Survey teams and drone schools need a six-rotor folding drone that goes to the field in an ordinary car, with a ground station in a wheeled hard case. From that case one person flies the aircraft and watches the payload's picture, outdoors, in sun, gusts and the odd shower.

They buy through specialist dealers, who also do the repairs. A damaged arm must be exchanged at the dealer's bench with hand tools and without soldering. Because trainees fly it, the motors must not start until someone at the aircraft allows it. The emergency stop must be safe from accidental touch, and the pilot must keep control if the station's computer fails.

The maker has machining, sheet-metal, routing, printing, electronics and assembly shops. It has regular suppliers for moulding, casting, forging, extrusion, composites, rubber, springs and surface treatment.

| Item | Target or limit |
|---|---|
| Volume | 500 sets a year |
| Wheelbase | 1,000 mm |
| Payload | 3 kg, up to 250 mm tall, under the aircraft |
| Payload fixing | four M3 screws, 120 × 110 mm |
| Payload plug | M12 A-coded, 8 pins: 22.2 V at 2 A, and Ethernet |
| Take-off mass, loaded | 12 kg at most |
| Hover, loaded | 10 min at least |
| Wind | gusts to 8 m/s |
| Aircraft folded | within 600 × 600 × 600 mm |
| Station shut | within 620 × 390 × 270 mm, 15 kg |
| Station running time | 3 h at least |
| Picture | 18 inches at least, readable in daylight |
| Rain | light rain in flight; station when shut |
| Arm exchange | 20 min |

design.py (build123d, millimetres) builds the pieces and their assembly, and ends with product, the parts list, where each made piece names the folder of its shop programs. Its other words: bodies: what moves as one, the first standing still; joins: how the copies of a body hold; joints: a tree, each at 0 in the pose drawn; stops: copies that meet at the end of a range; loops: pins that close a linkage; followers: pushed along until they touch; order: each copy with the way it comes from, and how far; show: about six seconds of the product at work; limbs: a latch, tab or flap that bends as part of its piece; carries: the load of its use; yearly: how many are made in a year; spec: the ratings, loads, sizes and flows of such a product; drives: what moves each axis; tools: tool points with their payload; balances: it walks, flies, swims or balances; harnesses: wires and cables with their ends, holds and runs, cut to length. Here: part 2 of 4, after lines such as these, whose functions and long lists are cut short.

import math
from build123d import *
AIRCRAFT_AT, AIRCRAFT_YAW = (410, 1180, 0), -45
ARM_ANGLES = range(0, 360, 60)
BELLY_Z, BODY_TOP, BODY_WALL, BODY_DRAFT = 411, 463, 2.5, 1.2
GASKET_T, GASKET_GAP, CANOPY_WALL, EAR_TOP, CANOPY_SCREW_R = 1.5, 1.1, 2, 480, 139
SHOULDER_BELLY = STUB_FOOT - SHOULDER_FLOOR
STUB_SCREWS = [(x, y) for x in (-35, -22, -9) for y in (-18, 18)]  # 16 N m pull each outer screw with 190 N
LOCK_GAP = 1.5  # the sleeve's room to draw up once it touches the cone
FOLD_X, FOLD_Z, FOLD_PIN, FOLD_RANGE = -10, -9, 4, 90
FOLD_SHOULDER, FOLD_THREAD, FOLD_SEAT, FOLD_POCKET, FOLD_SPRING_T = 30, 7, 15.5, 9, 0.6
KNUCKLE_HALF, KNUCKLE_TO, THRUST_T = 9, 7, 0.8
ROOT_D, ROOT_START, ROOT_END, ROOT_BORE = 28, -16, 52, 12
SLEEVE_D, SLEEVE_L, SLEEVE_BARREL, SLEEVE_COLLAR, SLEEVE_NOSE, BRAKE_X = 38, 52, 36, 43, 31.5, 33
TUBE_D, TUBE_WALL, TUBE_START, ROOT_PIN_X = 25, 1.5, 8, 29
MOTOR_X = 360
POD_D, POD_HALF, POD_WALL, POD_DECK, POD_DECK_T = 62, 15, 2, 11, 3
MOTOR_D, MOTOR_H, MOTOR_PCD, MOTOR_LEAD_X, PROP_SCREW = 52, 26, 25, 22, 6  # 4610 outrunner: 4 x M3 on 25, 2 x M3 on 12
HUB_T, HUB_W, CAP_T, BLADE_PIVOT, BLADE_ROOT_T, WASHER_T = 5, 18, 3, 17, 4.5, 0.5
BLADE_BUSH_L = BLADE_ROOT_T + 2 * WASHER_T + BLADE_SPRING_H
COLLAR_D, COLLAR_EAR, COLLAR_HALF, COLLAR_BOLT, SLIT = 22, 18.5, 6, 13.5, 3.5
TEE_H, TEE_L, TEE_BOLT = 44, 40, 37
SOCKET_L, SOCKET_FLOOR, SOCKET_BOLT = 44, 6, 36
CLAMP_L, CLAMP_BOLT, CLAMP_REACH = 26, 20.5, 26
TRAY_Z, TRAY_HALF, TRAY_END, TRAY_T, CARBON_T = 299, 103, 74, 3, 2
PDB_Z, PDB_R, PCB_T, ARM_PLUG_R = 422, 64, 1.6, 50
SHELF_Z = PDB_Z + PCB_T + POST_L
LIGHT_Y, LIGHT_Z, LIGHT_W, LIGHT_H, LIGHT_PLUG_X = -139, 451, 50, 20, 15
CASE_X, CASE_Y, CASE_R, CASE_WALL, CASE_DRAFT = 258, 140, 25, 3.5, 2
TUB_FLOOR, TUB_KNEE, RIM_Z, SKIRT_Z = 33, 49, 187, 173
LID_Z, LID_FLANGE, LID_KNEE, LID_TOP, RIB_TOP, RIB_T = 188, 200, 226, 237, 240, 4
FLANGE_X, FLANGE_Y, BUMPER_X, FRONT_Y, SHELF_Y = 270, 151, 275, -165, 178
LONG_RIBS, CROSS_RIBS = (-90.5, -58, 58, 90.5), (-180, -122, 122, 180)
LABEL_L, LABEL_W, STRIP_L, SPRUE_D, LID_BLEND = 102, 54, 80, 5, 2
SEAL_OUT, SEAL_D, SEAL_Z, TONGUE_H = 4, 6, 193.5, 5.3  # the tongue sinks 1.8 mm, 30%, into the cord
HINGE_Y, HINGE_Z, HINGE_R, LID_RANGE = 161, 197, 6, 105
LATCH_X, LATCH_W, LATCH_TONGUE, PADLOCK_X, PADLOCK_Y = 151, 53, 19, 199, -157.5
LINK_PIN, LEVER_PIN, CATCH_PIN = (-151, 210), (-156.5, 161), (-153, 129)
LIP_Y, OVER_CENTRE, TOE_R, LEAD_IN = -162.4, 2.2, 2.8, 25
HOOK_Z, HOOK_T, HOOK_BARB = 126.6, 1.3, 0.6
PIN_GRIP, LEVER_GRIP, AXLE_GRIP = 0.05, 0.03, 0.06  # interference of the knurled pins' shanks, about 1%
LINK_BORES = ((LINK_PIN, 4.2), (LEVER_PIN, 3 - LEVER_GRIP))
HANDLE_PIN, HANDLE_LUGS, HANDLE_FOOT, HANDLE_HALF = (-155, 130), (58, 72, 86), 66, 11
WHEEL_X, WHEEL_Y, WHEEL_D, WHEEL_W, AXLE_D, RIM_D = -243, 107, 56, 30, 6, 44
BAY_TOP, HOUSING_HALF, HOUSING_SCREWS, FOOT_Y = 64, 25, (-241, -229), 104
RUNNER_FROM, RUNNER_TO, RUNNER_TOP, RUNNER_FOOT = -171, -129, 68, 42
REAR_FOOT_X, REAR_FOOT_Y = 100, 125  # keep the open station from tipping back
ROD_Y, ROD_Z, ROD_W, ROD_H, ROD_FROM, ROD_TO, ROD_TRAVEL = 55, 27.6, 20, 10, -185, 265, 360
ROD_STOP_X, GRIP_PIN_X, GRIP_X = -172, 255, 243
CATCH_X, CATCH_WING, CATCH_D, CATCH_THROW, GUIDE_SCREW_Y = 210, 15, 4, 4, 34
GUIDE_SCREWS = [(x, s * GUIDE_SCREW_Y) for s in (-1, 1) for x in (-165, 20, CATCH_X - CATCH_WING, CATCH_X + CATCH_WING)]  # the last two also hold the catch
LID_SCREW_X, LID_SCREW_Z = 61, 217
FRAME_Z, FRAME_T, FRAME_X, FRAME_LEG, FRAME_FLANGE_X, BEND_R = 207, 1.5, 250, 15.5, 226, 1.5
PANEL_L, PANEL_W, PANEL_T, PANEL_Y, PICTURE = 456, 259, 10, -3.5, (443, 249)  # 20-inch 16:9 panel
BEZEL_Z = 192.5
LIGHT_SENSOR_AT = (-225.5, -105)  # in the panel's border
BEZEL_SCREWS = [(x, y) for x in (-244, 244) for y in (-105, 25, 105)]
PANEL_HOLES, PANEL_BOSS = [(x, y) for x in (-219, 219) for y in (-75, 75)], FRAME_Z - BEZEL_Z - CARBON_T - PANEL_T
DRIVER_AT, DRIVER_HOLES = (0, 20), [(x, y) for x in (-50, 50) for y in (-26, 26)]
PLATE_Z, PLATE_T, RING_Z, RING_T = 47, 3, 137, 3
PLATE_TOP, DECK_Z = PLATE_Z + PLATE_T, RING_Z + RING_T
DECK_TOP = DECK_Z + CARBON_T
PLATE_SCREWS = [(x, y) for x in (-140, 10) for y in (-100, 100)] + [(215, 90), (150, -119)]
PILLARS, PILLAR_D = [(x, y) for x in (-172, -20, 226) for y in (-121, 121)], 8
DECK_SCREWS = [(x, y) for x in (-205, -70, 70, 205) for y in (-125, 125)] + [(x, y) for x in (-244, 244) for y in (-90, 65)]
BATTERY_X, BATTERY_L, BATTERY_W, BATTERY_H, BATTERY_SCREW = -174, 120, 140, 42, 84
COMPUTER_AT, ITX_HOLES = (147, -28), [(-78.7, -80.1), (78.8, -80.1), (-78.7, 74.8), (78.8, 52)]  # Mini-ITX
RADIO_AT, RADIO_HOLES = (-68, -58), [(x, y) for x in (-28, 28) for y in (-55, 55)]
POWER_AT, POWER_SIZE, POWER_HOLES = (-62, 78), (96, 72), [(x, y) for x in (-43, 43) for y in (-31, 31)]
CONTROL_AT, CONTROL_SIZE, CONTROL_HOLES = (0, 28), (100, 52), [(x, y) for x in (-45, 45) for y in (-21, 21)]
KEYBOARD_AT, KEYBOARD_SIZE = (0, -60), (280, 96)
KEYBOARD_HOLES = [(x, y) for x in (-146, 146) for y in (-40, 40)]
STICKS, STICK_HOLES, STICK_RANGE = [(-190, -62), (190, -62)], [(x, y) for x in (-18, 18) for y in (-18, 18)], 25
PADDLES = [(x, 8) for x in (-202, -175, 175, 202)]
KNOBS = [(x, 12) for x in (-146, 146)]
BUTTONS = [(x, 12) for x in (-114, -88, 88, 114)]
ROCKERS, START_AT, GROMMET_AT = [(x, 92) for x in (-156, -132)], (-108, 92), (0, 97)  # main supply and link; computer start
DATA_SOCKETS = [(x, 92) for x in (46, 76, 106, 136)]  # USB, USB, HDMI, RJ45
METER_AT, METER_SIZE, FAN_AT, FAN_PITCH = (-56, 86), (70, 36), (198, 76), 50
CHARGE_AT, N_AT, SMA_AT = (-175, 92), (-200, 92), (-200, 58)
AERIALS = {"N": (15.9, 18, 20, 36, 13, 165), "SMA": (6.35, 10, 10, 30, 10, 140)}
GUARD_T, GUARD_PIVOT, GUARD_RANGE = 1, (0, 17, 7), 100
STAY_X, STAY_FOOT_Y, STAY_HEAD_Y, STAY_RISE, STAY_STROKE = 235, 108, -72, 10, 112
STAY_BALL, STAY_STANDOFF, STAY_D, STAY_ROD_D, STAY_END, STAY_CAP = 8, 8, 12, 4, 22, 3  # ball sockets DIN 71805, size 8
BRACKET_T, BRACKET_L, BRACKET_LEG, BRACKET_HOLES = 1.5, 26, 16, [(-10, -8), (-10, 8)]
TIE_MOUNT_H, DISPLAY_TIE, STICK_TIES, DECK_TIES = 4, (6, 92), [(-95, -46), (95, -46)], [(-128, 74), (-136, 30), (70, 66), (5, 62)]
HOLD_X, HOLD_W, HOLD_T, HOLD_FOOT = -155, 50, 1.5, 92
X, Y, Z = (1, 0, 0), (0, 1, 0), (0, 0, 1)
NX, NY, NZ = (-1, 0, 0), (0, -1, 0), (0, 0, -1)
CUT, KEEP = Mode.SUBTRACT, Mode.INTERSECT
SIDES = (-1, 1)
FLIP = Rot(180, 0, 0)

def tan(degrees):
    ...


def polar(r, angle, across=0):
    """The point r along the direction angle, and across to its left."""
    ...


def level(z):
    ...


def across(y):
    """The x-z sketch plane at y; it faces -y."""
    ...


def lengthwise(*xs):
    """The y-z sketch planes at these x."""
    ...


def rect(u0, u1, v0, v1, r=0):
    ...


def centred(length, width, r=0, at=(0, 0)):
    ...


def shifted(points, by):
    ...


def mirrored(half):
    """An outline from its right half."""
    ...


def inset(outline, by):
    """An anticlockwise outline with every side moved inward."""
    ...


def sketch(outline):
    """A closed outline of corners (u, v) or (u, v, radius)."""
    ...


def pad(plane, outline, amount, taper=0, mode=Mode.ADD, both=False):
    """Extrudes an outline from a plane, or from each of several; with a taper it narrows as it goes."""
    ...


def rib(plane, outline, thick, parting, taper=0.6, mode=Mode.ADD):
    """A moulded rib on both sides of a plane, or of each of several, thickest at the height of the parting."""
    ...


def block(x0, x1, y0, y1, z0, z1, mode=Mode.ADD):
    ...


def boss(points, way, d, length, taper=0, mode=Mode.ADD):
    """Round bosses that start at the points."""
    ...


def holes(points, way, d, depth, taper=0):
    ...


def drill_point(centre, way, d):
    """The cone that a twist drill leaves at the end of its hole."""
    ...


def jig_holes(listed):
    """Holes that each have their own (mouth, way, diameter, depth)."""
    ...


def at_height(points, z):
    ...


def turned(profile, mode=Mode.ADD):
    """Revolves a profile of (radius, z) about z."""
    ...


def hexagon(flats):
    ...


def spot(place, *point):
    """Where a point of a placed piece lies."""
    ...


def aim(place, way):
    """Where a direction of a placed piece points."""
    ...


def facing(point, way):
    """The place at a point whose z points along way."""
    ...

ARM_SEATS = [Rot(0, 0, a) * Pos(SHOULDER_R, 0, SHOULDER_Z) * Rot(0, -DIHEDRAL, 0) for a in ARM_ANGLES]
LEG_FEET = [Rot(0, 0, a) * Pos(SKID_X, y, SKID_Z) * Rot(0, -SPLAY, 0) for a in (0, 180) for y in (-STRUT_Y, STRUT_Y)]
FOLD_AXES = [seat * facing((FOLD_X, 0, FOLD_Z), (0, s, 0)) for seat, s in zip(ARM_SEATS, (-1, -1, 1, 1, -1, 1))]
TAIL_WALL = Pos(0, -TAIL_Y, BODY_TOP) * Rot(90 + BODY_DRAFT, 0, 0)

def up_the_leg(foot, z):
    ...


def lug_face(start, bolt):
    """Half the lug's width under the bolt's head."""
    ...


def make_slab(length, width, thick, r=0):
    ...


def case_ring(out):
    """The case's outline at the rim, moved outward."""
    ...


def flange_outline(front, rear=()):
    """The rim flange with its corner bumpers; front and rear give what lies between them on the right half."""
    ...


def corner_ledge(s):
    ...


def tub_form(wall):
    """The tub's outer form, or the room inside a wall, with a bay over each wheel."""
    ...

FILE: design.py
def make_tub(drilled=True):
    inner, outer = CROSS_RIBS[2] + 1.5, CROSS_RIBS[3] - 1.5
    floor = TUB_FLOOR + CASE_WALL
    flange = flange_outline([(inner, FRONT_Y), (inner, LIP_Y), (outer, LIP_Y), (outer, FRONT_Y)], [(194, FLANGE_Y), (186, SHELF_Y), (116, SHELF_Y), (108, FLANGE_Y)])
    with BuildPart() as tub:
        pad(level(RIM_Z), flange, SKIRT_Z - RIM_Z, 1)
        pad(level(SKIRT_Z), inset(flange, 3), RIM_Z - SKIRT_Z - 2.8, 1, CUT)
        for s in SIDES:
            # Hollow feet at the far end and along the back, and a kerb runner behind each wheel.
            for foot in ((202, s * FOOT_Y), (s * REAR_FOOT_X, REAR_FOOT_Y)):
                pad(level(TUB_KNEE), centred(32, 17, 4, foot), -TUB_KNEE, 1.5)
                pad(Plane.XY, centred(25.2, 10.2, 2, foot), TUB_KNEE, 1, CUT)
            face = CASE_Y - (RIM_Z - RUNNER_TOP) * tan(CASE_DRAFT) - 0.05
            pad(level(RUNNER_TOP), rect(RUNNER_FROM, RUNNER_TO, *sorted((s * 120, s * face))), RUNNER_FOOT - RUNNER_TOP, 0.55)
            pad(level(RUNNER_FOOT), centred(RUNNER_TO - RUNNER_FROM - 6, 4.4, 1, ((RUNNER_FROM + RUNNER_TO) / 2, s * (face - 5))), TUB_KNEE - RUNNER_FOOT, 1, CUT)
        add(tub_form(0))
        rib(lengthwise(*CROSS_RIBS), [(-130, RIM_Z), (FRONT_Y - 1.5, RIM_Z), (FRONT_Y - 0.5, 116, 8), (-140, 98), (-138, TUB_KNEE), (-130, TUB_KNEE - 5)], CASE_WALL + 0.2, RIM_Z, 0.52)
        rib(lengthwise(*CROSS_RIBS), [(130, RIM_Z), (130, 85), (139.5, 92), (141.5, 135), (SHELF_Y - 2, SKIRT_Z + 1), (SHELF_Y - 1.5, RIM_Z)], CASE_WALL, RIM_Z, 0.55)
        for s in SIDES:
            pad(level(RIM_Z), corner_ledge(s), -3, 1)
            for x in HANDLE_LUGS:
                front = FRONT_Y + (3 if x == HANDLE_LUGS[0] else 0.5)
                rib(Plane.YZ.offset(s * x), [(-130, RIM_Z), (front, RIM_Z), (front + 0.8, 121, 8), (-130, 121)], CASE_WALL, RIM_Z, 0.55)
            # The lip that the latch lever cams under, and three ribs that lead its toe down to it.
            heel = LEVER_PIN[0]
            rib(Plane.YZ.offset(s * LATCH_X), [(heel - 1, RIM_Z - 2), (-161, RIM_Z - 2), (-161, SKIRT_Z), (heel - 1.3, SKIRT_Z)], LATCH_TONGUE + 2, RIM_Z)
            rib(lengthwise(*[s * LATCH_X + x for x in (-7, 0, 7)]), [(heel - 2, RIM_Z - 2), (heel - 2, SKIRT_Z), (heel, SKIRT_Z), (heel + 18, SKIRT_Z + 18 * tan(LEAD_IN)), (heel + 18, RIM_Z - 2)], 2.4, RIM_Z)
            rib(lengthwise(*[s * LATCH_X + x for x in (-24, -5, 5, 24)]), [(HINGE_Y - 6.5, RIM_Z), (HINGE_Y + 6.5, RIM_Z), (HINGE_Y + 6, HINGE_Z + HINGE_R, 5.9), (HINGE_Y - 6, HINGE_Z + HINGE_R, 5.9)], 5, RIM_Z)  # hinge knuckles
            holes([(s * PADLOCK_X, PADLOCK_Y, RIM_Z - 3)], Z, 7, 3, 1)
        add(tub_form(CASE_WALL), mode=CUT)
        with BuildPart(mode=Mode.PRIVATE) as tongue:  # presses into the lid's seal
            pad(level(RIM_Z), case_ring(SEAL_OUT + 1), TONGUE_H, 2)
            pad(level(RIM_Z + TONGUE_H), case_ring(SEAL_OUT - 0.8), -TONGUE_H, 2, CUT)
        add(tongue.part)
        # The holder that the name strip drops into.
        pad(level(RIM_Z), rect(-STRIP_L / 2 - 2.5, STRIP_L / 2 + 2.5, -FLANGE_Y - 2.4, 1 - FLANGE_Y), SKIRT_Z - 1.5 - RIM_Z, 1)
        pad(level(RIM_Z), rect(-STRIP_L / 2 - 0.15, STRIP_L / 2 + 0.15, -FLANGE_Y - 0.65, 0.65 - FLANGE_Y), SKIRT_Z - RIM_Z, 0.6, CUT)
        pad(level(RIM_Z), rect(2 - STRIP_L / 2, STRIP_L / 2 - 2, -FLANGE_Y - 4, -FLANGE_Y), SKIRT_Z - RIM_Z, 1, CUT)
        boss(at_height(PLATE_SCREWS, floor - 1), Z, 8.5, PLATE_Z - floor + 1, 1)
        holes(at_height(PLATE_SCREWS, PLATE_Z), NZ, 3.1, 11)
        boss(at_height(GUIDE_SCREWS, floor), Z, 8.5, 9.5, 1)
        holes(at_height(GUIDE_SCREWS, TUB_FLOOR), Z, 3.1, 10.7)
        bay_screws = [(x, s * WHEEL_Y) for x in HOUSING_SCREWS for s in SIDES]
        boss(at_height(bay_screws, BAY_TOP + CASE_WALL), Z, 8.5, 9, 1)
        holes(at_height(bay_screws, BAY_TOP), Z, 3.1, 10.2)
        if drilled:
            jig_holes(tub_holes())
    return tub.part


VENT_SEAT = Pos(60, CASE_Y, RIM_Z) * Rot(-90 - CASE_DRAFT, 0, 0) * Pos(0, 75, 0)


def tub_holes():
    """Cross holes for the hinge pins, the catch pins, the handle pins and the vent."""
    return [*[((s * (LATCH_X + 27), HINGE_Y, HINGE_Z), (-s, 0, 0), 4.2, 54) for s in SIDES],
            *[((s * (x + 2), *CATCH_PIN), (-s, 0, 0), 4 - PIN_GRIP, 4) for s in SIDES for x in CROSS_RIBS[:1:-1]],
            *[((s * (HANDLE_LUGS[0] - 2), *HANDLE_PIN), (s, 0, 0), 4 - PIN_GRIP, 32) for s in SIDES],
            (spot(VENT_SEAT, 0, 0, 0), aim(VENT_SEAT, NZ), 12.2, 8)]


def lid_form(wall):
    knee = LID_KNEE - 0.5 * wall
    with BuildPart() as form:
        pad(level(LID_Z), case_ring(-wall), knee - LID_Z, CASE_DRAFT)
        pad(level(knee), case_ring(-wall - (knee - LID_Z) * tan(CASE_DRAFT)), LID_TOP - wall - knee, 50)
        fillet([e for e in form.edges() if e.bounding_box().size.Z < 0.01 and e.center().Z > LID_FLANGE], 7 - wall)
    return form.part


LID_SCREW_SEATS = [Rot(0, 0, a) * Pos(s * LID_SCREW_X, (LID_SCREW_Z - LID_Z) * tan(CASE_DRAFT) - CASE_Y, LID_SCREW_Z) * Rot(90 - CASE_DRAFT, 0, 0) for a in (0, 180) for s in SIDES]


def lid_holes():
    """Cross holes for the hinge and latch pins, and for the screws of the display frame."""
    return [*[((s * LATCH_X + t * 31.5, *pin), (-t, 0, 0), 4 - PIN_GRIP, 36 if s == t else 6) for s in SIDES for t in SIDES for pin in ((HINGE_Y, HINGE_Z), LINK_PIN)],
            *[(spot(seat, 0, 0, 0), aim(seat, NZ), 4.5, 5) for seat in LID_SCREW_SEATS]]


def lid_blend():
    """The cove in which the lid's wall meets its flange."""
    with BuildPart() as blend:
        pad(level(LID_FLANGE), case_ring(LID_BLEND + 0.5), -1)
        pad(level(LID_FLANGE), case_ring(-(LID_FLANGE - LID_Z) * tan(CASE_DRAFT) - 0.05), LID_BLEND + 1, CASE_DRAFT)
        fillet(blend.faces().filter_by(Plane.XY).sort_by(Axis.Z)[1].inner_wires()[0].edges(), LID_BLEND)
    return blend.part


def make_lid(drilled=True):
    inner, outer = CROSS_RIBS[2:]
    # The heel of each knuckle lands on the tub's shelf when the lid is open
    knuckle = [(140, HINGE_Z - HINGE_R), (HINGE_Y + HINGE_R, HINGE_Z - HINGE_R, 5.9), (HINGE_Y + HINGE_R - 0.3, HINGE_Z + 17.3)]
    # Pockets from below core out the flange
    bumper = [(268, 91), (269.5, 91), (272, 94), (272, 129.2), (251, 148.3), (245.5, 148.3), (245.3, 147.2), (256.5, 140.5), (264.5, 129.5), (268, 117)]
    padlock = [(182, -150), (182, -162), (193, -162), (193, -152), (205, -152), (205, -162), (209.5, -162), (209.5, -150)]
    pockets = [[(52, -150), (52, -151.5), (61.5, -162), (120, -162), (120, -150)], padlock, bumper, [(x, -y) for x, y in bumper]]
    with BuildPart() as lid:
        pad(level(LID_Z), flange_outline([(inner, FRONT_Y), (inner, -FLANGE_Y), (outer, -FLANGE_Y), (outer, FRONT_Y)]), LID_FLANGE - LID_Z, 1)
        add(lid_form(0))
        add(lid_blend())
        rib([across(y) for y in LONG_RIBS], mirrored([(CASE_X + 3, LID_FLANGE - 1), (CASE_X + 2, LID_KNEE + 3, 3), (CASE_X - 14, RIB_TOP, 3)]), RIB_T, LID_Z)
        rib(across(0), mirrored([(CASE_X + 9, LID_FLANGE - 1), (CASE_X - 2, LID_FLANGE + 11)]), 3, LID_Z)
        rib(lengthwise(*CROSS_RIBS), [(FRONT_Y - 1.5, LID_Z), (140, LID_Z), *knuckle, (123, RIB_TOP, 3), (-132, RIB_TOP, 3), (FRONT_Y + 1, 220, 4)], RIB_T + 0.4, LID_Z)
        for s in SIDES:
            rib(Plane.YZ.offset(s * LATCH_X), [*knuckle, (137, LID_KNEE - 3)], RIB_T + 0.4, LID_Z)
            pad(level(LID_Z), corner_ledge(s), 3, 1)
            for pocket in pockets:
                pad(level(LID_Z), [(s * p[0], p[1]) for p in pocket], 9, 1, CUT)
            holes([(s * PADLOCK_X, PADLOCK_Y, LID_Z)], Z, 7, LID_FLANGE - LID_Z, 1)
        add(lid_form(CASE_WALL), mode=CUT)
        # A rebate inside the flange keeps the wall even beside the groove
        pad(level(LID_Z), case_ring(1.4 - CASE_WALL), 9, 1, CUT)
        pad(level(LID_Z + 9), case_ring(1.4 - CASE_WALL - 9 * tan(1)), 6, 20, CUT)
        holes([(x, y, LID_TOP - CASE_WALL) for x in CROSS_RIBS for y in LONG_RIBS], Z, 6, 1.5, 50)  # dimples core out the ribs' crossings
        with BuildPart(mode=Mode.PRIVATE) as groove:  # half a millimetre narrower than the cord, which it grips
            pad(level(LID_Z), case_ring(SEAL_OUT + SEAL_D / 2 - 0.15), 8.5, 1)
            pad(level(LID_Z + 8.5), case_ring(SEAL_OUT - SEAL_D / 2 + 0.3), -8.5, 1, CUT)
        add(groove.part, mode=CUT)
        pad(level(LID_TOP), centred(LABEL_L, LABEL_W, 4), -1, 10, CUT)
        boss([(0, 0, LID_TOP - 1)], Z, 2 * SPRUE_D, 1, 30)
        if drilled:
            drill_point((0, 0, LID_TOP), NZ, SPRUE_D)  # where the sprue is taken off
            jig_holes(lid_holes())
    return lid.part


def make_lid_seal():
    with BuildPart() as seal:
        with BuildSketch(across(0)):
            with Locations((CASE_X + SEAL_OUT, 0)):
                Circle(SEAL_D / 2)
        sweep(path=sketch(case_ring(SEAL_OUT)).wire())
    return seal.part


def make_pressure_vent():
    with BuildPart() as vent:
        boss([(0, 0, 0)], NZ, 12, 6.5)
        pad(Plane.XY, hexagon(17), 3)
        boss([(0, 0, 3)], Z, 16, 3, 15)
    return vent.part


def make_name_strip():
    return make_slab(STRIP_L, RIM_Z - SKIRT_Z, 1)


def latch_notch():
    with BuildPart() as notch:
        pad(across(FRONT_Y - 2), rect(-LATCH_TONGUE / 2 - 0.6, LATCH_TONGUE / 2 + 0.6, 150, 170), -17, 0.6)
    return notch.part


def make_latch_link(drilled=True):
    """Hangs from the lid's pin; drawn at the height at which it sits."""
    front, back = FRONT_Y - 1, FRONT_Y + 2.5
    (ay, az), (by, bz) = LINK_PIN, LEVER_PIN
    with BuildPart() as link:
        pad(Plane.YZ, [(front, 166), (by - 3, bz - 4.5, 3), (by + 4.5, bz - 4.5, 4), (by + 4.5, bz + 4.5, 4), (back, bz + 4.5, 2), (back, az + 4.5, 2), (ay - 4.5, az + 4.5, 2),
                       (ay - 4.5, az - 4.5, 4), (ay + 4.5, az - 4.5, 4), (ay + 4.5, az + 8, 4), (front, az + 8, 8)], LATCH_W / 2, 0.6, both=True)
        add(latch_notch(), mode=CUT)
        # Grip: two grooves and a diamond.
        for z in (176, 199):
            pad(across(front), centred(35, 1.6, at=(0, z)), -0.9, mode=CUT)
        with BuildSketch(across(front)):
            add(sketch([(-17.5, 187.5), (0, 180), (17.5, 187.5), (0, 195)]))
            add(sketch([(-12.5, 187.5), (0, 182.2), (12.5, 187.5), (0, 192.8)]), mode=CUT)
        extrude(amount=-0.9, mode=CUT)
        for pin, d in LINK_BORES:
            for s in SIDES:
                holes([(s * LATCH_W / 2, *pin)], (-s, 0, 0), d if drilled else d - 0.1, LATCH_W / 2, 0 if drilled else 0.55)
    return link.part


def latch_hook():
    """A springy finger under the catch pin, with a barb behind the pin and a ramp beyond the barb."""
    y, z = CATCH_PIN
    return [(FRONT_Y, HOOK_Z - HOOK_T), (y + 7, HOOK_Z - HOOK_T), (y + 7, HOOK_Z - 0.2), (y + 1.8, z - 1.6 + HOOK_BARB, 0.8), (y + 0.5, HOOK_Z), (FRONT_Y, HOOK_Z)]


def make_latch_lever():
    """Its toe bears under the tub's lip past centre, its foot rests on the tub's wall, and its hook snaps behind the catch pin with about 12 N."""
    front, back = FRONT_Y - 1, FRONT_Y + 2.5
    by, bz = LEVER_PIN
    toe, wall = by - OVER_CENTRE, (RIM_Z - 142) * tan(CASE_DRAFT) - CASE_Y
    with BuildPart() as lever:
        pad(Plane.YZ, [(front, 140), (back, 140), (back, 151), (by + 4.5, bz - 4, 3), (by + 4.5, bz + 2, 3), (toe + TOE_R, bz + 6), (toe + TOE_R, SKIRT_Z, TOE_R - 0.05), (toe - TOE_R, SKIRT_Z, TOE_R - 0.05),
                       (toe - TOE_R, bz + 2), (front, 157, 2)], LATCH_TONGUE / 2, 0.6, both=True)
        pad(Plane.YZ, rect(front, back, 118, 142, 1), LATCH_W / 2 - 0.5, 0.6, both=True)
        pad(Plane.YZ, rect(back - 1, wall, 139, 142), LATCH_TONGUE / 2, 0.6, both=True)
        pad(Plane.YZ, latch_hook(), LATCH_TONGUE / 2, 0.55, both=True)
        for s in SIDES:
            holes([(s * LATCH_TONGUE / 2, by, bz)], (-s, 0, 0), 3.3, LATCH_TONGUE / 2, 0.6)
            holes([(s * LATCH_TONGUE / 2, by + y, bz + z) for y, z in ((-5, -5), (-OVER_CENTRE, 5.5))], (-s, 0, 0), 2.6, 8, 1)  # coring
    return lever.part


def make_carry_handle(drilled=True):
    """A ribbed grip on two forked legs; the origin is on its pivot."""
    inner, outer, foot = HANDLE_LUGS[0] + 2.4, HANDLE_LUGS[2] - 2.4, HANDLE_FOOT - HANDLE_PIN[1]
    half = [(outer - 8, foot), (outer, foot + 9), (outer, 12), (outer - 4.5, 12), (outer - 4.5, -20), (inner + 4.5, -20), (inner + 4.5, 12), (inner, 12), (inner, foot + 20, 6)]
    with BuildPart() as handle:
        pad(across(0), mirrored(half), HANDLE_HALF, 1, both=True)
        pad(Plane.YZ.offset(-90), [(-HANDLE_HALF, -90), (HANDLE_HALF, -90), (HANDLE_HALF, 10, 10.5), (-HANDLE_HALF, 10, 10.5)], 180, mode=KEEP)
        for t in SIDES:
            face, depth = across(t * HANDLE_HALF), t * (HANDLE_HALF - 1.5)
            for x in range(-55, 56, 10):
                pad(face, rect(x - 3.5, x + 3.5, foot - 2, foot + 16.5), depth, 1, CUT)
            for s in SIDES:
                pad(face, [(s * x, z) for x, z in ((inner + 1, foot + 3.5), (outer - 9.5, foot + 3.5), (outer - 3.5, foot + 10), (outer - 3.5, -23.5), (inner + 3.5, -23.5), (inner + 3.5, foot + 23), (inner + 1, foot + 18))], depth, 1, CUT)
        if drilled:
            holes([(-90, 0, 0)], X, 4.2, 180)
    return handle.part


def wheel_well():
    """The room for the wheel, open below and toward the end of the case."""
    with BuildPart() as well:
        rib(across(0), [(-275, -5), (-193.4, -5), (-194, 46.2), (-209.7, 46.2), (-223.7, 60.5), (-259.5, 60.5), (-260, 58), (-274, 58)], WHEEL_W + 3.4, -5)
        rib(across(0), [(-213.6, -5), (-193.4, -5), (-194, 46.2), (-213, 46.2)], 2 * HOUSING_HALF - 5.4, -5)
    return well.part


def make_wheel_housing(drilled=True):
    outline = [(-263, BAY_TOP), (-263, 40, 6), (-254, 19, 6), (-238, 6, 6), (-195, 6, 3), (-190.5, 12, 3), (-190.5, 49.7), (-208.3, 49.7), (-222.4, BAY_TOP)]
    cells = [[(-259, 49), (-245, 49), (-245, 60), (-259, 60)], [(-242, 49), (-229, 49), (-229, 60), (-242, 60)], [(-226, 37), (-216, 37), (-216, 48.5), (-212, 48.5), (-223.5, 60), (-226, 60)],
             [(-259, 46), (-259, 40), (-252.2, 24.3), (-249, 25.5), (-248.5, 32), (-245, 34.5), (-245, 46)], [(-242, 46), (-242, 35), (-237, 32), (-229, 35), (-229, 46)],
             [(-236, 29.5), (-237.5, 23), (-229, 14), (-229, 32)], [(-226, 10), (-216, 10), (-216, 34), (-226, 34)], [(-250.5, 21.4), (-236.5, 10), (-229.5, 10), (-240, 21.8), (-247, 22.7)]]
    with BuildPart() as housing:
        pad(across(0), outline, HOUSING_HALF, 0.6, both=True)
        add(wheel_well(), mode=CUT)
        for s in SIDES:
            for cell in cells:
                pad(across(s * HOUSING_HALF), cell, s * 6, 1, CUT)
            holes([(WHEEL_X, s * HOUSING_HALF, WHEEL_D / 2)], (0, -s, 0), 9, 2.5, 2)
        holes([(x, 0, BAY_TOP) for x in HOUSING_SCREWS], NZ, 4.3, CASE_WALL)
        holes([(WHEEL_X, -HOUSING_HALF, WHEEL_D / 2)], Y, AXLE_D - (AXLE_GRIP if drilled else 0.4), 2 * HOUSING_HALF)
    return housing.part


def make_wheel():
    r, w = RIM_D / 2, WHEEL_W / 2
    half = [(AXLE_D / 2 + 0.3, w + 0.7), (6, w + 0.7), (6.3, 1.5, 1), (r - 3, 1.5, 1), (r - 2.7, w - 1), (r - 0.3, w - 1)]
    with BuildPart() as wheel:
        turned([(AXLE_D / 2 + 0.1, 0), *half, (r, 0), *[(p[0], -p[1], *p[2:]) for p in reversed(half)]])
    return wheel.part


def make_tyre():
    r, w = RIM_D / 2, WHEEL_W / 2 - 1
    with BuildPart() as tyre:
        with BuildSketch(Plane.XZ):
            with BuildLine():
                Polyline((r + 2, -w), (r - 0.3, -w), (r, 0), (r - 0.3, w), (r + 2, w))
                ThreePointArc((r + 2, w), (WHEEL_D / 2, 0), (r + 2, -w))
            make_face()
        revolve(axis=Axis.Z)
    return tyre.part


GUIDE_FROM, GUIDE_TO, GUIDE_WALL, GUIDE_FLOOR = -188, 238, 3, ROD_Z - ROD_H / 2 - 0.3


CATCH_BORE = ((CATCH_X, ROD_Y + ROD_W / 2 + 5, ROD_Z), NY, CATCH_D + 0.3, ROD_W + 9)


def make_trolley_guide(drilled=True):
    gap, low = ROD_W / 2 + 0.3, GUIDE_FLOOR - GUIDE_WALL
    half = [(ROD_Y - gap - 3.3, TUB_FLOOR - GUIDE_WALL, 1), (ROD_Y - gap - 3, low, 2), (ROD_Y + gap + 3, low, 2), (ROD_Y + gap + 3.3, TUB_FLOOR),
            (ROD_Y + gap + 0.2, TUB_FLOOR), (ROD_Y + gap, GUIDE_FLOOR), (ROD_Y - gap, GUIDE_FLOOR), (ROD_Y - gap - 0.2, TUB_FLOOR)]
    with BuildPart() as guide:
        rib(Plane.YZ.offset((GUIDE_FROM + GUIDE_TO) / 2), mirrored(half), GUIDE_TO - GUIDE_FROM, TUB_FLOOR, 1)
        holes(at_height(GUIDE_SCREWS, TUB_FLOOR), NZ, 4.3, GUIDE_WALL)
        # The stop pin of one rod runs in the slot; the catch bolts the other at each end of the travel.
        with BuildSketch(level(low)):
            with Locations((ROD_STOP_X + ROD_TRAVEL / 2, -ROD_Y)):
                SlotOverall(ROD_TRAVEL + 5, 5.6)
        extrude(amount=GUIDE_WALL, mode=CUT)
        if drilled:
            jig_holes([CATCH_BORE])
    return guide.part


def make_trolley_rod():
    with BuildPart() as rod:
        pad(Plane.YZ.offset(ROD_FROM), centred(ROD_W, ROD_H, 0.5), ROD_TO - ROD_FROM)
        pad(Plane.YZ.offset(ROD_FROM), centred(ROD_W - 3, ROD_H - 3), ROD_TO - ROD_FROM, mode=CUT)
        holes([(x, 0, ROD_H / 2) for x in (ROD_STOP_X, GRIP_PIN_X)], NZ, 5, ROD_H)
        holes([(CATCH_X - x, -ROD_W / 2, 0) for x in (0, ROD_TRAVEL)], Y, CATCH_D + 0.5, 3)
    return rod.part


def make_trolley_grip(drilled=True):
    depth = ROD_TO - GRIP_X
    with BuildPart() as grip:
        pad(Plane.YZ, centred(2 * ROD_Y + ROD_W + 8, ROD_H + 7, 4), depth + 3, 1)
        fillet(grip.edges().group_by(Axis.X)[-1], 2.5)
        for y in (-ROD_Y, ROD_Y):
            pad(Plane.YZ, centred(ROD_W + 0.5, ROD_H + 0.5, at=(y, 0)), depth, 0.6, CUT)
        for y in (-28, 0, 28):
            pad(Plane.YZ, centred(25.5, ROD_H + 0.5, 2, (y, 0)), depth, 0.6, CUT)
        if drilled:
            holes([(GRIP_PIN_X - GRIP_X, y, 10) for y in (-ROD_Y, ROD_Y)], NZ, 5, 20)
    return grip.part


def make_catch_case():
    """The origin is on the bolt's axis, between the two screws."""
    top = TUB_FLOOR - GUIDE_WALL - ROD_Z
    with BuildPart() as case:
        pad(level(top), centred(2 * CATCH_WING + 10, 10, 3), -1)
        pad(level(top), rect(-4.5, 4.5, -30, 6.5, 1), -7)
        holes([(0, -28, 0)], Y, CATCH_D + 0.1, 35)
        block(-1.55, 1.55, -11.5 - CATCH_THROW, -8.5, -5, 0, CUT)
        holes([(s * CATCH_WING, 0, top) for s in SIDES], NZ, 4.3, 1)
    return case.part


def make_catch_bolt():
    """Its straight end stands 3.2 mm deep in the rod; a finger of the hand on the grip draws it back."""
    with BuildPart() as bolt:
        boss([(0, -18, 0)], Y, CATCH_D, 18 + ROD_Y - ROD_W / 2 - GUIDE_SCREW_Y + 3.2)
        chamfer(bolt.edges().sort_by(Axis.Y)[-1], 0.5)
        boss([(0, -10, 0)], NZ, 3, 6)
        boss([(0, -10, -5)], NZ, 10, 9)
        fillet(bolt.edges().sort_by(Axis.Z)[0], 2)
    return bolt.part


# ---------------------------------------------------------------- station: display
FOOT_SCREWS, HEAD_SCREWS = ([(s * (STAY_X - x), at + y) for s in SIDES for x, y in BRACKET_HOLES] for at in (STAY_FOOT_Y, STAY_HEAD_Y))
PANEL_SCREWS = shifted(PANEL_HOLES, (0, PANEL_Y))
STAY_FOOT, STAY_HEAD = Vector(0, STAY_FOOT_Y, DECK_TOP + STAY_RISE), Vector(0, STAY_HEAD_Y, BEZEL_Z - STAY_RISE)
STAY_L, STAY_WAY = (STAY_HEAD - STAY_FOOT).length, tuple((STAY_HEAD - STAY_FOOT).normalized())
FRAME_Y = CASE_Y - CASE_WALL - (FRAME_Z - LID_Z) * tan(CASE_DRAFT)
FRAME_NOTCH, FRAME_END_Y = (14, 112), 118
FRAME_WINDOWS = [centred(130, 176, 10, (s * 145, 0)) for s in SIDES] + [centred(90, 60, 8, (0, -58))]


def frame_posts():
    return BEZEL_SCREWS + HEAD_SCREWS + shifted(DRIVER_HOLES, DRIVER_AT)


def frame_outline(edge):
    """The frame seen from above, with its flanges reaching out to edge."""
    return mirrored([(FRAME_FLANGE_X, -edge), (FRAME_FLANGE_X, -FRAME_END_Y, 3), (FRAME_X, -FRAME_END_Y, 5), (FRAME_X, FRAME_END_Y, 5), (FRAME_FLANGE_X, FRAME_END_Y, 3),
                     (FRAME_FLANGE_X, edge), (FRAME_NOTCH[0], edge), (*FRAME_NOTCH, 5)])


def make_display_frame():
    tip = Vector(FRAME_Y, FRAME_Z) + Vector(polar(FRAME_LEG, 90 + CASE_DRAFT))
    inner_tip = tip - Vector(polar(FRAME_T, CASE_DRAFT))
    inner_corner = (FRAME_Y - FRAME_T * tan(45 + CASE_DRAFT / 2), FRAME_Z + FRAME_T, BEND_R)
    with BuildPart() as frame:
        pad(Plane.YZ.offset(-FRAME_X), mirrored([(FRAME_Y, FRAME_Z, BEND_R + FRAME_T), (tip.X, tip.Y), (inner_tip.X, inner_tip.Y), inner_corner]), 2 * FRAME_X)
        pad(level(FRAME_Z), frame_outline(CASE_Y), 20, mode=KEEP)
        for window in FRAME_WINDOWS:
            pad(level(FRAME_Z), window, FRAME_T, mode=CUT)
        holes(at_height(frame_posts(), FRAME_Z), Z, 4.2, FRAME_T)
        holes(at_height(PANEL_SCREWS, FRAME_Z), Z, 3.4, FRAME_T)
        jig_holes([(spot(seat, 0, 0, 0), aim(seat, NZ), 5.4, 6) for seat in LID_SCREW_SEATS])
    return frame.part


def make_display_pad():
    return make_slab(440, 16, 3, 2)


def make_display_panel():
    with BuildPart() as panel:
        pad(Plane.XY, centred(PANEL_L, PANEL_W, 1), PANEL_T)
        block(-40, 40, -82, -72, PANEL_T, PANEL_T + 8)
        boss(at_height(PANEL_HOLES, PANEL_T), Z, 9, PANEL_BOSS)
        holes(at_height(PANEL_HOLES, PANEL_T + PANEL_BOSS), NZ, 3, 6)
        holes([(*LIGHT_SENSOR_AT, 0)], Z, 2, 0.5)
    return panel.part


def make_display_driver():
    with BuildPart() as driver:
        pad(Plane.XY, centred(110, 62, 3), PCB_T)
        holes(at_height(DRIVER_HOLES, 0), Z, 3.2, PCB_T)
        for x0, x1, y0, y1, high in ((-18, -2, 20, 31, 7), (10, 20, 23, 31, 7), (-38, 38, -31, -24, 6), (-10, 10, -10, 10, 9), (24, 38, -12, 2, 8), (-40, -30, -8, 12, 10)):
            block(x0, x1, y0, y1, PCB_T, PCB_T + high)
    return driver.part


def make_display_bezel():
    with BuildPart() as bezel:
        pad(Plane.XY, mirrored([(253, -135, 20), (253, 135, 20), (12, 135), (12, 126, 3)]), CARBON_T)
        pad(Plane.XY, centred(PICTURE[0] + 1, PICTURE[1] + 1, 2, (0, PANEL_Y)), CARBON_T, mode=CUT)
        holes(at_height(BEZEL_SCREWS + HEAD_SCREWS, 0), Z, 3.4, CARBON_T)
        holes(at_height(shifted([LIGHT_SENSOR_AT], (0, PANEL_Y)), 0), Z, 3.4, CARBON_T)  # lets daylight reach the panel's light sensor
    return bezel.part


def make_stay_bracket():
    t, leg = BRACKET_T, BRACKET_LEG
    with BuildPart() as bracket:
        pad(across(BRACKET_L / 2), [(-leg, 0), (0, 0, BEND_R + t), (0, leg), (-t, leg), (-t, t, BEND_R), (-leg, t)], BRACKET_L)
        holes(at_height(BRACKET_HOLES, 0), Z, 3.4, t)
        holes([(0, 0, STAY_RISE)], NX, 5.4, t)
    return bracket.part


def make_ball_stud():
    with BuildPart() as stud:
        boss([(0, 0, 0)], NZ, 4, 4.5)
        pad(Plane.XY, hexagon(7), 2.5)
        boss([(0, 0, 0)], Z, 4, STAY_STANDOFF)
        with Locations((0, 0, STAY_STANDOFF)):
            Sphere(STAY_BALL / 2)
    return stud.part


def ball_socket(z):
    """A gas spring's end, open toward x, with a groove for its snap ring."""
    boss([(-6, 0, z)], X, STAY_D, 10.5)
    with Locations(facing((0, 0, z), X)):
        Sphere(STAY_BALL / 2 + 0.03, mode=CUT)
    holes([(0, 0, z)], X, STAY_BALL + 0.1, 5)
    holes([(2, 0, z)], X, STAY_BALL + 2, 0.8)


def make_stay_clip():
    with BuildPart() as clip:
        turned(rect(STAY_BALL / 2 - 0.5, STAY_BALL / 2 + 0.3, 0, 0.8))
        block(0, STAY_BALL, -0.8, 0.8, 0, 0.8, CUT)
    return clip.part


def make_stay_rod():
    """Drawn along z from its ball, with the piston 2 mm from the cylinder's end."""
    piston = STAY_L - STAY_END - STAY_CAP - 2
    with BuildPart() as rod:
        turned([(0, 0), (4, 0), (4, STAY_END), (STAY_ROD_D / 2, STAY_END), (STAY_ROD_D / 2, piston - 6), (4.95, piston - 6), (4.95, piston), (0, piston)])
        ball_socket(0)
    return rod.part


def make_stay_cylinder():
    top, r = STAY_L - STAY_END - STAY_CAP, STAY_D / 2
    gland = top - 8 - STAY_STROKE
    with BuildPart() as cylinder:
        turned([(0, STAY_L), (4, STAY_L), (4, top + STAY_CAP), (r, top + STAY_CAP, 1), (r, STAY_END + 4, 1), (STAY_ROD_D / 2 + 0.03, STAY_END + 4), (STAY_ROD_D / 2 + 0.03, gland), (5, gland), (5, top), (0, top)])
        ball_socket(STAY_L)
    return cylinder.part


# ---------------------------------------------------------------- station: equipment under the deck
HOLD_SCREWS = [(HOLD_X + x, s * BATTERY_SCREW) for x in (-15, 15) for s in SIDES]
HOLD_HALF, HOLD_H = BATTERY_W / 2 + 0.5, BATTERY_H + 2


def plate_posts():
    return shifted(POWER_HOLES, POWER_AT)


def plate_threads():
    return HOLD_SCREWS + shifted(RADIO_HOLES, RADIO_AT) + shifted(ITX_HOLES, COMPUTER_AT)


def make_equipment_plate():
    half = [(-238, -72, 5), (-183, -72, 3), (-183, -127, 5), (240, -127, 10)]
    with BuildPart() as plate:
        pad(Plane.XY, half + [(x, -y, r) for x, y, r in reversed(half)], PLATE_T)
        pad(Plane.XY, centred(110, 110, 10, COMPUTER_AT), PLATE_T, mode=CUT)
        for points, d in ((PLATE_SCREWS, 4.5), (PILLARS, 3.4), (plate_posts(), 4.2), (plate_threads(), 3)):
            holes(at_height(points, 0), Z, d, PLATE_T)
    return plate.part


def make_pillar():
    length = RING_Z - PLATE_TOP
    with BuildPart() as pillar:
        boss([(0, 0, 0)], Z, PILLAR_D, length)
        chamfer(pillar.edges().filter_by(GeomType.CIRCLE), 0.4)
        jig_holes([((0, 0, z), way, d, depth) for z, way in ((0, Z), (length, NZ)) for d, depth in ((3, 9), (2.5, 11))])
    return pillar.part


def make_support_ring():
    with BuildPart() as ring:
        pad(Plane.XY, centred(502, 266, 18), RING_T)
        pad(Plane.XY, centred(472, 228, 8), RING_T, mode=CUT)
        holes(at_height(DECK_SCREWS + FOOT_SCREWS, 0), Z, 3, RING_T)
        with Locations(*at_height(PILLARS, RING_T)):
            CounterSinkHole(1.7, 3.4, counter_sink_angle=90)
    return ring.part


def make_station_battery():
    with BuildPart() as pack:
        block(-BATTERY_L / 2, BATTERY_L / 2, -BATTERY_W / 2, BATTERY_W / 2, 0, BATTERY_H)
        fillet(pack.edges(), 4)
    return pack.part


def make_battery_pad():
    return make_slab(BATTERY_L - 8, BATTERY_W - 8, 3, 4)


def make_battery_clamp():
    t, wall = HOLD_T, HOLD_HALF
    half = [(wall, HOLD_H, BEND_R), (wall, 0, BEND_R + t), (HOLD_FOOT, 0), (HOLD_FOOT, t), (wall + t, t, BEND_R), (wall + t, HOLD_H + t, BEND_R + t)]
    with BuildPart() as clamp:
        pad(Plane.YZ.offset(-HOLD_W / 2), mirrored(half), HOLD_W)
        holes(at_height(shifted(HOLD_SCREWS, (-HOLD_X, 0)), 0), Z, 3.6, t)
    return clamp.part


def make_computer():
    with BuildPart() as computer:
        pad(Plane.XY, centred(170, 170, 2), PCB_T)
        holes(at_height(ITX_HOLES, 0), Z, 4, PCB_T)
        for x0, x1, y0, y1, high in ((-60, 52, 68, 85, 16), (-85, -70, -55, 60, 16), (-40, 40, -45, 35, 6), (52, 57, -55, 15, 22), (62, 67, -55, 15, 22), (-40, 40, -78, -56, 4)):
            block(x0, x1, y0, y1, PCB_T, PCB_T + high)
        pad(lengthwise(*range(-40, 40, 6)), rect(-45, 35, PCB_T + 6, 32), 2)
    return computer.part


def make_ground_radio():
    with BuildPart() as radio:
        pad(Plane.XY, centred(66, 120, 4), 2)
        pad(level(2), centred(66, 98, 3), 22)
        pad(lengthwise(*range(-26, 26, 6)), rect(-49, 49, 21, 24), 3, mode=CUT)
        holes(at_height(RADIO_HOLES, 0), Z, 3.4, 2)
    return radio.part


def make_board(size, screws):
    with BuildPart() as board:
        pad(Plane.XY, centred(*size), PCB_T)
        holes(at_height(screws, 0), Z, 3.2, PCB_T)
    return board.part


def make_power_board():
    return make_board(POWER_SIZE, POWER_HOLES)

def make_control_board():
    return make_board(CONTROL_SIZE, CONTROL_HOLES)


# ---------------------------------------------------------------- station: control deck
STICK_SCREWS = [p for stick in STICKS for p in shifted(STICK_HOLES, stick)]
FAN_HOLES = [(s * FAN_PITCH / 2, t * FAN_PITCH / 2) for s in SIDES for t in SIDES]
STICK_PIVOT, PADDLE_PIVOT, BUTTON_TRAVEL = -1, 6, 1.5


def make_control_deck():
    screws = DECK_SCREWS + FOOT_SCREWS + STICK_SCREWS + shifted(KEYBOARD_HOLES, KEYBOARD_AT) + shifted(CONTROL_HOLES, CONTROL_AT)
    # The N socket has a 5/8-24 thread and the SMA socket 1/4-36.
    seats = ((screws, 3.4), (shifted(FAN_HOLES, FAN_AT), 5.2), (STICKS, 34), (PADDLES, 6.2), (KNOBS, 7.2), (BUTTONS + [START_AT], 16.2), (DATA_SOCKETS, 22.2), ([CHARGE_AT], 8.2), ([N_AT], 16), ([GROMMET_AT], 28), ([SMA_AT], 6.5))
    with BuildPart() as deck:
        with BuildSketch():
            RectangleRounded(504, 268, 19)
            for points, d in seats:
                with Locations(*points):
                    Circle(d / 2, mode=CUT)
            for points, (length, width) in (([KEYBOARD_AT], KEYBOARD_SIZE), ([METER_AT], METER_SIZE), (ROCKERS, (13, 19))):
                with Locations(*points):
                    RectangleRounded(length + 0.2, width + 0.2, 1.1, mode=CUT)
            for k in range(-3, 4):
                with Locations((FAN_AT[0], FAN_AT[1] + 7 * k)):
                    SlotOverall(round(2 * math.sqrt(28**2 - (7 * k) ** 2)), 4, mode=CUT)
            with Locations((-130, 52)):
                with GridLocations(8, 0, 11, 1):
                    SlotOverall(30, 4, rotation=90, mode=CUT)
        extrude(amount=CARBON_T)
    return deck.part


def make_keyboard():
    with BuildPart() as keyboard:
        pad(Plane.XY, centred(*KEYBOARD_SIZE, 3), -16)
        pad(level(-CARBON_T), centred(KEYBOARD_SIZE[0] + 22, KEYBOARD_SIZE[1] + 6, 3), -4)
        holes(at_height(KEYBOARD_HOLES, -CARBON_T), NZ, 3, 4)
        with BuildSketch():
            with Locations((-28, 8.5)):
                with GridLocations(16.5, 17, 13, 4):
                    Rectangle(13.5, 14)
            with Locations(*[(x, -34) for x in (-127, -110.5, -94, 38, 54.5, 71, 98, 122)]):
                Rectangle(13.5, 14)
            with Locations((-28, -34)):
                Rectangle(112, 14)
        extrude(amount=3)
        with Locations((110, 10, -4)):
            Sphere(15, arc_size1=0, align=(Align.CENTER, Align.CENTER, Align.MIN))
    return keyboard.part


def make_joystick_base():
    with BuildPart() as base:
        pad(level(-CARBON_T), centred(44, 44, 4), -24)
        boss([(0, 0, -CARBON_T)], Z, 33.6, 3.5)
        with Locations((0, 0, STICK_PIVOT)):
            Sphere(15, mode=CUT)
        holes(at_height(STICK_HOLES, -CARBON_T), NZ, 3, 7)
    return base.part


def make_joystick_gimbal():
    with BuildPart() as gimbal:
        Sphere(14.9)
        Sphere(12.1, mode=CUT)
        block(-15, 15, -15, 15, -3, 3, KEEP)
    return gimbal.part


def make_joystick_lever():
    with BuildPart() as lever:
        Sphere(12)
        turned([(0, 0), (3, 0), (3, 22), (6, 24), (8, 44, 3), (0, 44)])
    return lever.part


def make_front_unit(neck, head, high, deep):
    """A round unit that drops into the deck on its head and takes a nut from below."""
    with BuildPart() as unit:
        turned([(0, -deep), (neck / 2 - 0.6, -deep), (neck / 2 - 0.6, -9), (neck / 2, -8), (neck / 2, 0), (head / 2, 0), (head / 2, 1.6), (neck / 2, 2), (neck / 2, high), (0, high)])
    return unit.part


def make_panel_nut(d):
    with BuildPart() as nut:
        pad(Plane.XY, hexagon(round(d + 3)), 2.5)
        holes([(0, 0, 0)], Z, d, 2.5)
    return nut.part


def make_potentiometer():
    with BuildPart() as body:
        turned([(0, -14), (8, -14), (8, -CARBON_T), (3.5, -CARBON_T), (3.5, 5), (2.55, 5), (2.55, -6), (0, -6)])
    return body.part


def make_potentiometer_shaft():
    with BuildPart() as shaft:
        boss([(0, 0, -6)], Z, 5, 12)
        boss([(0, 0, 5.2)], Z, 6, 9.8)
    return shaft.part


def make_data_socket(width, high):
    with BuildPart() as socket:
        add(make_front_unit(22, 27, 4, 22))
        pad(level(4), centred(width, high), -12, mode=CUT)
    return socket.part


def make_round_socket(neck, high, deep, bore):
    with BuildPart() as socket:
        add(make_front_unit(neck, neck + 4, high, deep))
        turned(rect(bore / 6, bore / 2, high - 6, high), CUT)
    return socket.part


def make_paddle_switch():
    with BuildPart() as switch:
        block(-4, 4, -6.5, 6.5, -16, -CARBON_T)
        turned([(0, -CARBON_T), (3, -CARBON_T), (3, 7), (2.3, 7), (1.8, PADDLE_PIVOT), (0, PADDLE_PIVOT)])
        with Locations((0, 0, PADDLE_PIVOT)):
            Sphere(2, mode=CUT)
    return switch.part


def make_paddle():
    with BuildPart() as paddle:
        Sphere(1.95)
        pad(across(0.8), mirrored([(0.9, 0), (2.7, 18, 2)]), 1.6)
    return paddle.part


def make_guard_base():
    """Clamped under the switch's nut; the cover turns on its pin."""
    _, y, z = GUARD_PIVOT
    with BuildPart() as base:
        pad(Plane.XY, rect(-7, 7, -14, y + 3, 1), GUARD_T)
        pad(lengthwise(-7, 6), [(y - 3, 0), (y + 2, 0), (y + 2, z + 2.5, 2), (y - 3, z + 2.5, 2)], 1)
        boss([(-8.5, y, z)], X, 2, 17)
        holes([(0, 0, 0)], Z, 6.2, GUARD_T)
    return base.part


def make_guard_cover():
    """Sprung shut, it keeps hands and sleeves off the motor stop."""
    _, y, z = GUARD_PIVOT
    with BuildPart() as cover:
        pad(Plane.YZ.offset(-8.5), [(-18, 0), (y - 6, 0), (y + 3.5, z - 3.5, 2), (y + 3.5, z + 4), (6, 27.5, 3), (-23, 27.5), (-23, 25.5), (-18, 24)], 17)
        pad(Plane.YZ.offset(-7.1), [(-16.5, 0), (y + 4, 0), (y + 4, z + 7), (y - 1.5, z + 7), (5, 26), (-16.5, 26)], 14.2, mode=CUT)
        holes([(-8.5, y, z)], X, 2.1, 17)
    return cover.part


def make_aerial_base(kind):
    """A plug that screws onto the socket, and the fork of the knuckle."""
    neck, seat, d, knuckle, whip, _ = AERIALS[kind]
    with BuildPart() as base:
        turned([(0, seat), (neck / 2, seat), (neck / 2, seat - 6), (d / 2, seat - 6), (d / 2, seat + 6, 1), (whip / 2 - 0.2, seat + 9), (whip / 2 - 0.2, knuckle + 3), (0, knuckle + 3)])
        block(-d, d, -2.05, 2.05, knuckle - 5, knuckle + 3, CUT)
        boss([(0, -3, knuckle)], Y, 2.5, 6)
    return base.part


def make_aerial_whip(kind):
    """Folded along x, it lies under the shut lid."""
    *_, knuckle, d, length = AERIALS[kind]
    with BuildPart() as whip:
        boss([(d / 2 + 2, 0, knuckle)], X, d, length, 0.5)
        fillet(whip.edges().sort_by(Axis.X)[-1], 3)
        pad(across(2), [(-3, knuckle - 3, 2.9), (d, knuckle - 3), (d, knuckle + 3), (-3, knuckle + 3, 2.9)], 4)
        holes([(0, -3, knuckle)], Y, 2.55, 6)
    return whip.part


def make_push_button(neck=16, deep=18):
    with BuildPart() as button:
        add(make_front_unit(neck, neck + 3, 2.5, deep))
        holes([(0, 0, -3 - BUTTON_TRAVEL)], Z, neck - 3.9, 8)
    return button.part


def make_button_cap(neck=16):
    r = neck / 2 - 2
    with BuildPart() as cap:
        turned([(0, -3), (r, -3), (r, 5.5, 1.5), (0, 5.5)])
    return cap.part


def make_rocker():
    with BuildPart() as rocker:
        pad(Plane.YZ.offset(-5), [(-7, -1), (7, -1), (7, 5), (0, 3), (-7, 3)], 10)
    return rocker.part


def make_knob():
    with BuildPart() as knob:
        turned([(0, 15), (2.98, 15), (2.98, 6), (4, 6), (4, 3), (9, 3), (8, 19, 1.5), (0, 19)])
        holes(at_height([polar(9.3, a) for a in range(0, 360, 30)], 6), Z, 3, 14)
    return knob.part


def make_snap_in(length, width, deep, rocker):
    """A rectangular unit that snaps into the deck under its bezel."""
    with BuildPart() as unit:
        pad(Plane.XY, centred(length, width, 1), -deep)
        pad(Plane.XY, centred(length + 3, width + 3, 2), 2)
        pad(Plane.YZ.offset(-3), mirrored([(width / 2 - 0.2, -7), (width / 2 + 0.6, -CARBON_T)]), 6)
        if rocker:
            pad(level(2), centred(10.1, 16), -6, mode=CUT)
        else:
            pad(level(2), centred(length - 10, width - 8, 1), -0.6, mode=CUT)
    return unit.part


def make_fan_frame():
    with BuildPart() as fan:
        pad(Plane.XY, centred(60, 60, 4), -15)
        holes([(0, 0, 0)], NZ, 57, 15)
        boss([(0, 0, -15)], Z, 26, 2)
        pad([Plane(Rot(0, 0, a)).offset(-15) for a in (0, 90)], centred(58, 3), 2)
        holes(at_height(FAN_HOLES, 0), NZ, 4.3, 15)
    return fan.part


def make_fan_rotor():
    with BuildPart() as rotor:
        boss([(0, 0, -13)], Z, 26, 11.5)
        pad([Plane(Rot(0, 0, a) * Plane.YZ.location).offset(9) for a in range(0, 360, 60)], [(-6, -12), (-4.5, -12), (6, -2.5), (4.5, -2.5)], 18)
    return rotor.part


def make_tie_mount():
    with BuildPart() as mount:
        pad(Plane.XY, centred(12, 12, 1), 1.2)
        pad(level(1.2), centred(8, 4), TIE_MOUNT_H - 1.2)
        block(-2, 2, -2, 2, 1.2, TIE_MOUNT_H - 1, CUT)
    return mount.part


def make_grommet(hole, bore, wall):
    with BuildPart() as grommet:
        turned([(bore / 2, 1.5, 1), (hole / 2 + 1.5, 1.5), (hole / 2 + 1.5, 0), (hole / 2, 0), (hole / 2, -wall), (hole / 2 + 1.5, -wall), (hole / 2 + 1.5, -wall - 1.5), (bore / 2, -wall - 1.5, 1)])
    return grommet.part


# ---------------------------------------------------------------- standard parts
def make_button_screw(d, length):
    with BuildPart() as screw:
        turned([(0, -length), (0.38 * d, -length), (d / 2, 0.12 * d - length), (d / 2, 0), (0.95 * d, 0), (0.95 * d, 0.083 * d), (0.867 * d, 0.22 * d), (0.383 * d, 0.55 * d), (0, 0.55 * d)])
        pad(level(0.55 * d), hexagon(0.63 * d), -0.35 * d, mode=CUT)
    return screw.part


def make_countersunk_screw(d, length):
    with BuildPart() as screw:
        turned([(0, -length), (0.4 * d, -length), (d / 2, 0.1 * d - length), (d / 2, -0.62 * d), (1.12 * d, 0), (0, 0)])
        pad(Plane.XY, hexagon(0.66 * d), -0.4 * d, mode=CUT)
    return screw.part


def make_tapping_screw(d, length):
    with BuildPart() as screw:
        turned([(0, -length), (0.1 * d, -length), (d / 2, 0.8 * d - length), (d / 2, 0), (0.95 * d, 0), (0.95 * d, 0.48 * d), (0.62 * d, 0.83 * d), (0, 0.83 * d)])
        pad([Plane(Rot(0, 0, a)).offset(0.83 * d) for a in (0, 90)], centred(d, 0.22 * d), -0.45 * d, mode=CUT)
    return screw.part


def make_set_screw(d, length):
    with BuildPart() as screw:
        boss([(0, 0, 0)], NZ, d, length)
        pad(Plane.XY, hexagon(d / 2), -1.5, mode=CUT)
    return screw.part


def make_flanged_screw(d, length):
    with BuildPart() as screw:
        add(make_button_screw(d, length))
        boss([(0, 0, 0)], Z, 2.3 * d, 0.2 * d)
    return screw.part


def make_fold_pin():
    """Shoulder screw; its ground shoulder is 0.03 under size."""
    with BuildPart() as pin:
        boss([(0, 0, 0)], Z, 7, 3)
        boss([(0, 0, 0)], NZ, FOLD_PIN - 0.03, FOLD_SHOULDER)
        boss([(0, 0, -FOLD_SHOULDER)], NZ, 3, FOLD_THREAD)
        ends = pin.edges().group_by(Axis.Z)
        chamfer(ends[0] + ends[-1], 0.4)
        pad(level(3), hexagon(2.5), -2, mode=CUT)
    return pin.part


def make_lock_nut():
    with BuildPart() as nut:
        pad(Plane.XY, hexagon(5.5), 2.4)
        boss([(0, 0, 2.4)], Z, 5.2, 1.6, 14)
        holes([(0, 0, 0)], Z, 3, 4)
    return nut.part


def make_clinch_nut(d, shank, body, high):
    with BuildPart() as nut:
        turned([(d / 2, -0.9), (shank / 2, -0.9), (shank / 2, 0), (body / 2, 0), (body / 2, high), (d / 2, high)])
    return nut.part


def make_ring(bore, d, start, end):
    with BuildPart() as ring:
        turned(rect(bore / 2, d / 2, start, end))
    return ring.part


def make_dowel(d, length):
    with BuildPart() as dowel:
        boss([(0, 0, 0)], Z, d, length)
        chamfer(dowel.edges().filter_by(GeomType.CIRCLE), d / 10)
    return dowel.part


def make_knurled_pin(d, length):
    """The end that goes in last has a straight knurl."""
    with BuildPart() as pin:
        add(make_dowel(d, length))
        # The crests stand 0.1 above the shank and bite into the hole; they are drawn flush
        pad([Plane(Rot(0, 0, a)).offset(length) for a in range(0, 360, 30)], [(0.45 * d, 0), (0.55 * d, -0.14 * d), (0.55 * d, 0.14 * d)], -5, mode=CUT)
    return pin.part


def make_spacer(length, stud, flats=5.5, depth=8):
    with BuildPart() as spacer:
        pad(Plane.XY, hexagon(flats), length)
        holes([(0, 0, length)], NZ, 3, depth)
        if stud:
            boss([(0, 0, 0)], NZ, 3, stud)
    return spacer.part


def make_o_ring(bore, cord):
    with BuildPart() as ring:
        Torus((bore + cord) / 2, cord / 2)
    return ring.part


# ---------------------------------------------------------------- where each copy sits
AIR = Pos(*AIRCRAFT_AT) * Rot(0, 0, AIRCRAFT_YAW)
ALONG, CROSSWISE, NUT_BELOW = Rot(0, 90, 0), Rot(90, 0, 0), FLIP * Rot(0, 0, 30)
ARMS = [AIR * seat for seat in ARM_SEATS]
PODS = [arm * Pos(MOTOR_X, 0, 0) for arm in ARMS]
MOTORS = [pod * Pos(0, 0, POD_DECK) for pod in PODS]
HUBS = [motor * Pos(0, 0, MOTOR_H) * Rot(0, 0, 90) for motor in MOTORS]
CAP_Z, BLADE_Z = HUB_T + BLADE_BUSH_L, HUB_T + WASHER_T + BLADE_ROOT_T / 2
FOLDS = [AIR * axis for axis in FOLD_AXES]
PIVOTS = [Rot(0, 0, a) * Pos(BLADE_PIVOT, 0, 0) for a in (0, 180)]
LEGS = [AIR * foot for foot in LEG_FEET]
SOCKETS = [up_the_leg(leg, BELLY_Z) for leg in LEGS]
CLAMPS = [up_the_leg(leg, TRAY_Z) for leg in LEGS]
# The clamp bolt of each collar: its middle, with z toward the head, and half the lug's width there.
COLLAR_BOLTS = [*[(at * Pos(-COLLAR_BOLT, 0, -bolt) * Rot(90 * (-1) ** k, 0, 0), lug_face(10, bolt)) for collars, bolt in ((SOCKETS, SOCKET_BOLT), (CLAMPS, CLAMP_BOLT)) for k, at in enumerate(collars)],
                *[(leg * Pos(0, -COLLAR_BOLT * (-1) ** k, TEE_BOLT) * ALONG, lug_face(0, TEE_BOLT)) for k, leg in enumerate(LEGS)]]
SHELF = AIR * Pos(0, 0, SHELF_Z + CARBON_T)
# The stays' brackets, two on the deck and two on the display, and the stays themselves, with x toward their brackets.
BRACKETS = [Pos(s * STAY_X, y, z) * Rot(0, 0, 90 + 90 * s) * turn for y, z, turn in ((STAY_FOOT_Y, DECK_TOP, Location()), (STAY_HEAD_Y, BEZEL_Z, FLIP)) for s in SIDES]
STAYS = [Plane(STAY_FOOT + Vector(s * (STAY_X - STAY_STANDOFF), 0, 0), (s, 0, 0), STAY_WAY).location for s in SIDES]


def on_each(parents, *places):
    return [parent * place for parent in parents for place in places]


def standing(points, z, turn=Location()):
    return [Pos(*p) * turn for p in at_height(points, z)]


PLACES = {
    "Body": [AIR], "Canopy": [AIR], "Canopy gasket": [AIR * Pos(0, 0, BODY_TOP)],
    "Canopy screw": on_each([AIR], *standing([polar(CANOPY_SCREW_R, a) for a in ARM_ANGLES], EAR_TOP + WASHER_T)),
    "Canopy washer": on_each([AIR], *standing([polar(CANOPY_SCREW_R, a) for a in ARM_ANGLES], EAR_TOP)),
    "Status lens": [AIR * TAIL_WALL * Pos(0, 0, -BODY_WALL)],
    "Light board": [AIR * Pos(0, LIGHT_Y, LIGHT_Z) * CROSSWISE],
    "Hinge stub": ARMS,
    "Stub screw": on_each(ARMS, *standing(STUB_SCREWS, SHOULDER_BELLY, FLIP)),
    "Fold pin": on_each(FOLDS, Pos(0, 0, FOLD_SEAT)), "Fold washer": on_each(FOLDS, Pos(0, 0, KNUCKLE_HALF), Pos(0, 0, -KNUCKLE_HALF) * FLIP),
    "Fold spring": on_each(FOLDS, Pos(0, 0, -FOLD_SEAT) * FLIP), "Fold nut": on_each(FOLDS, Pos(0, 0, -FOLD_SEAT - FOLD_SPRING_T) * FLIP),
    "Arm root": on_each(ARMS, ALONG), "Root grommet": on_each(ARMS, Pos(ROOT_START, 0, 0) * ALONG), "Lock sleeve": on_each(ARMS, Pos(LOCK_GAP, 0, 0) * ALONG),
    "Sleeve brake": on_each(ARMS, Pos(LOCK_GAP + BRAKE_X, 0, 0) * ALONG),
    "Arm tube": on_each(ARMS, Pos(TUBE_START, 0, 0) * ALONG),
    "Root pin": on_each(ARMS, Pos(ROOT_PIN_X, 0, 0.2 - ROOT_D / 2)),
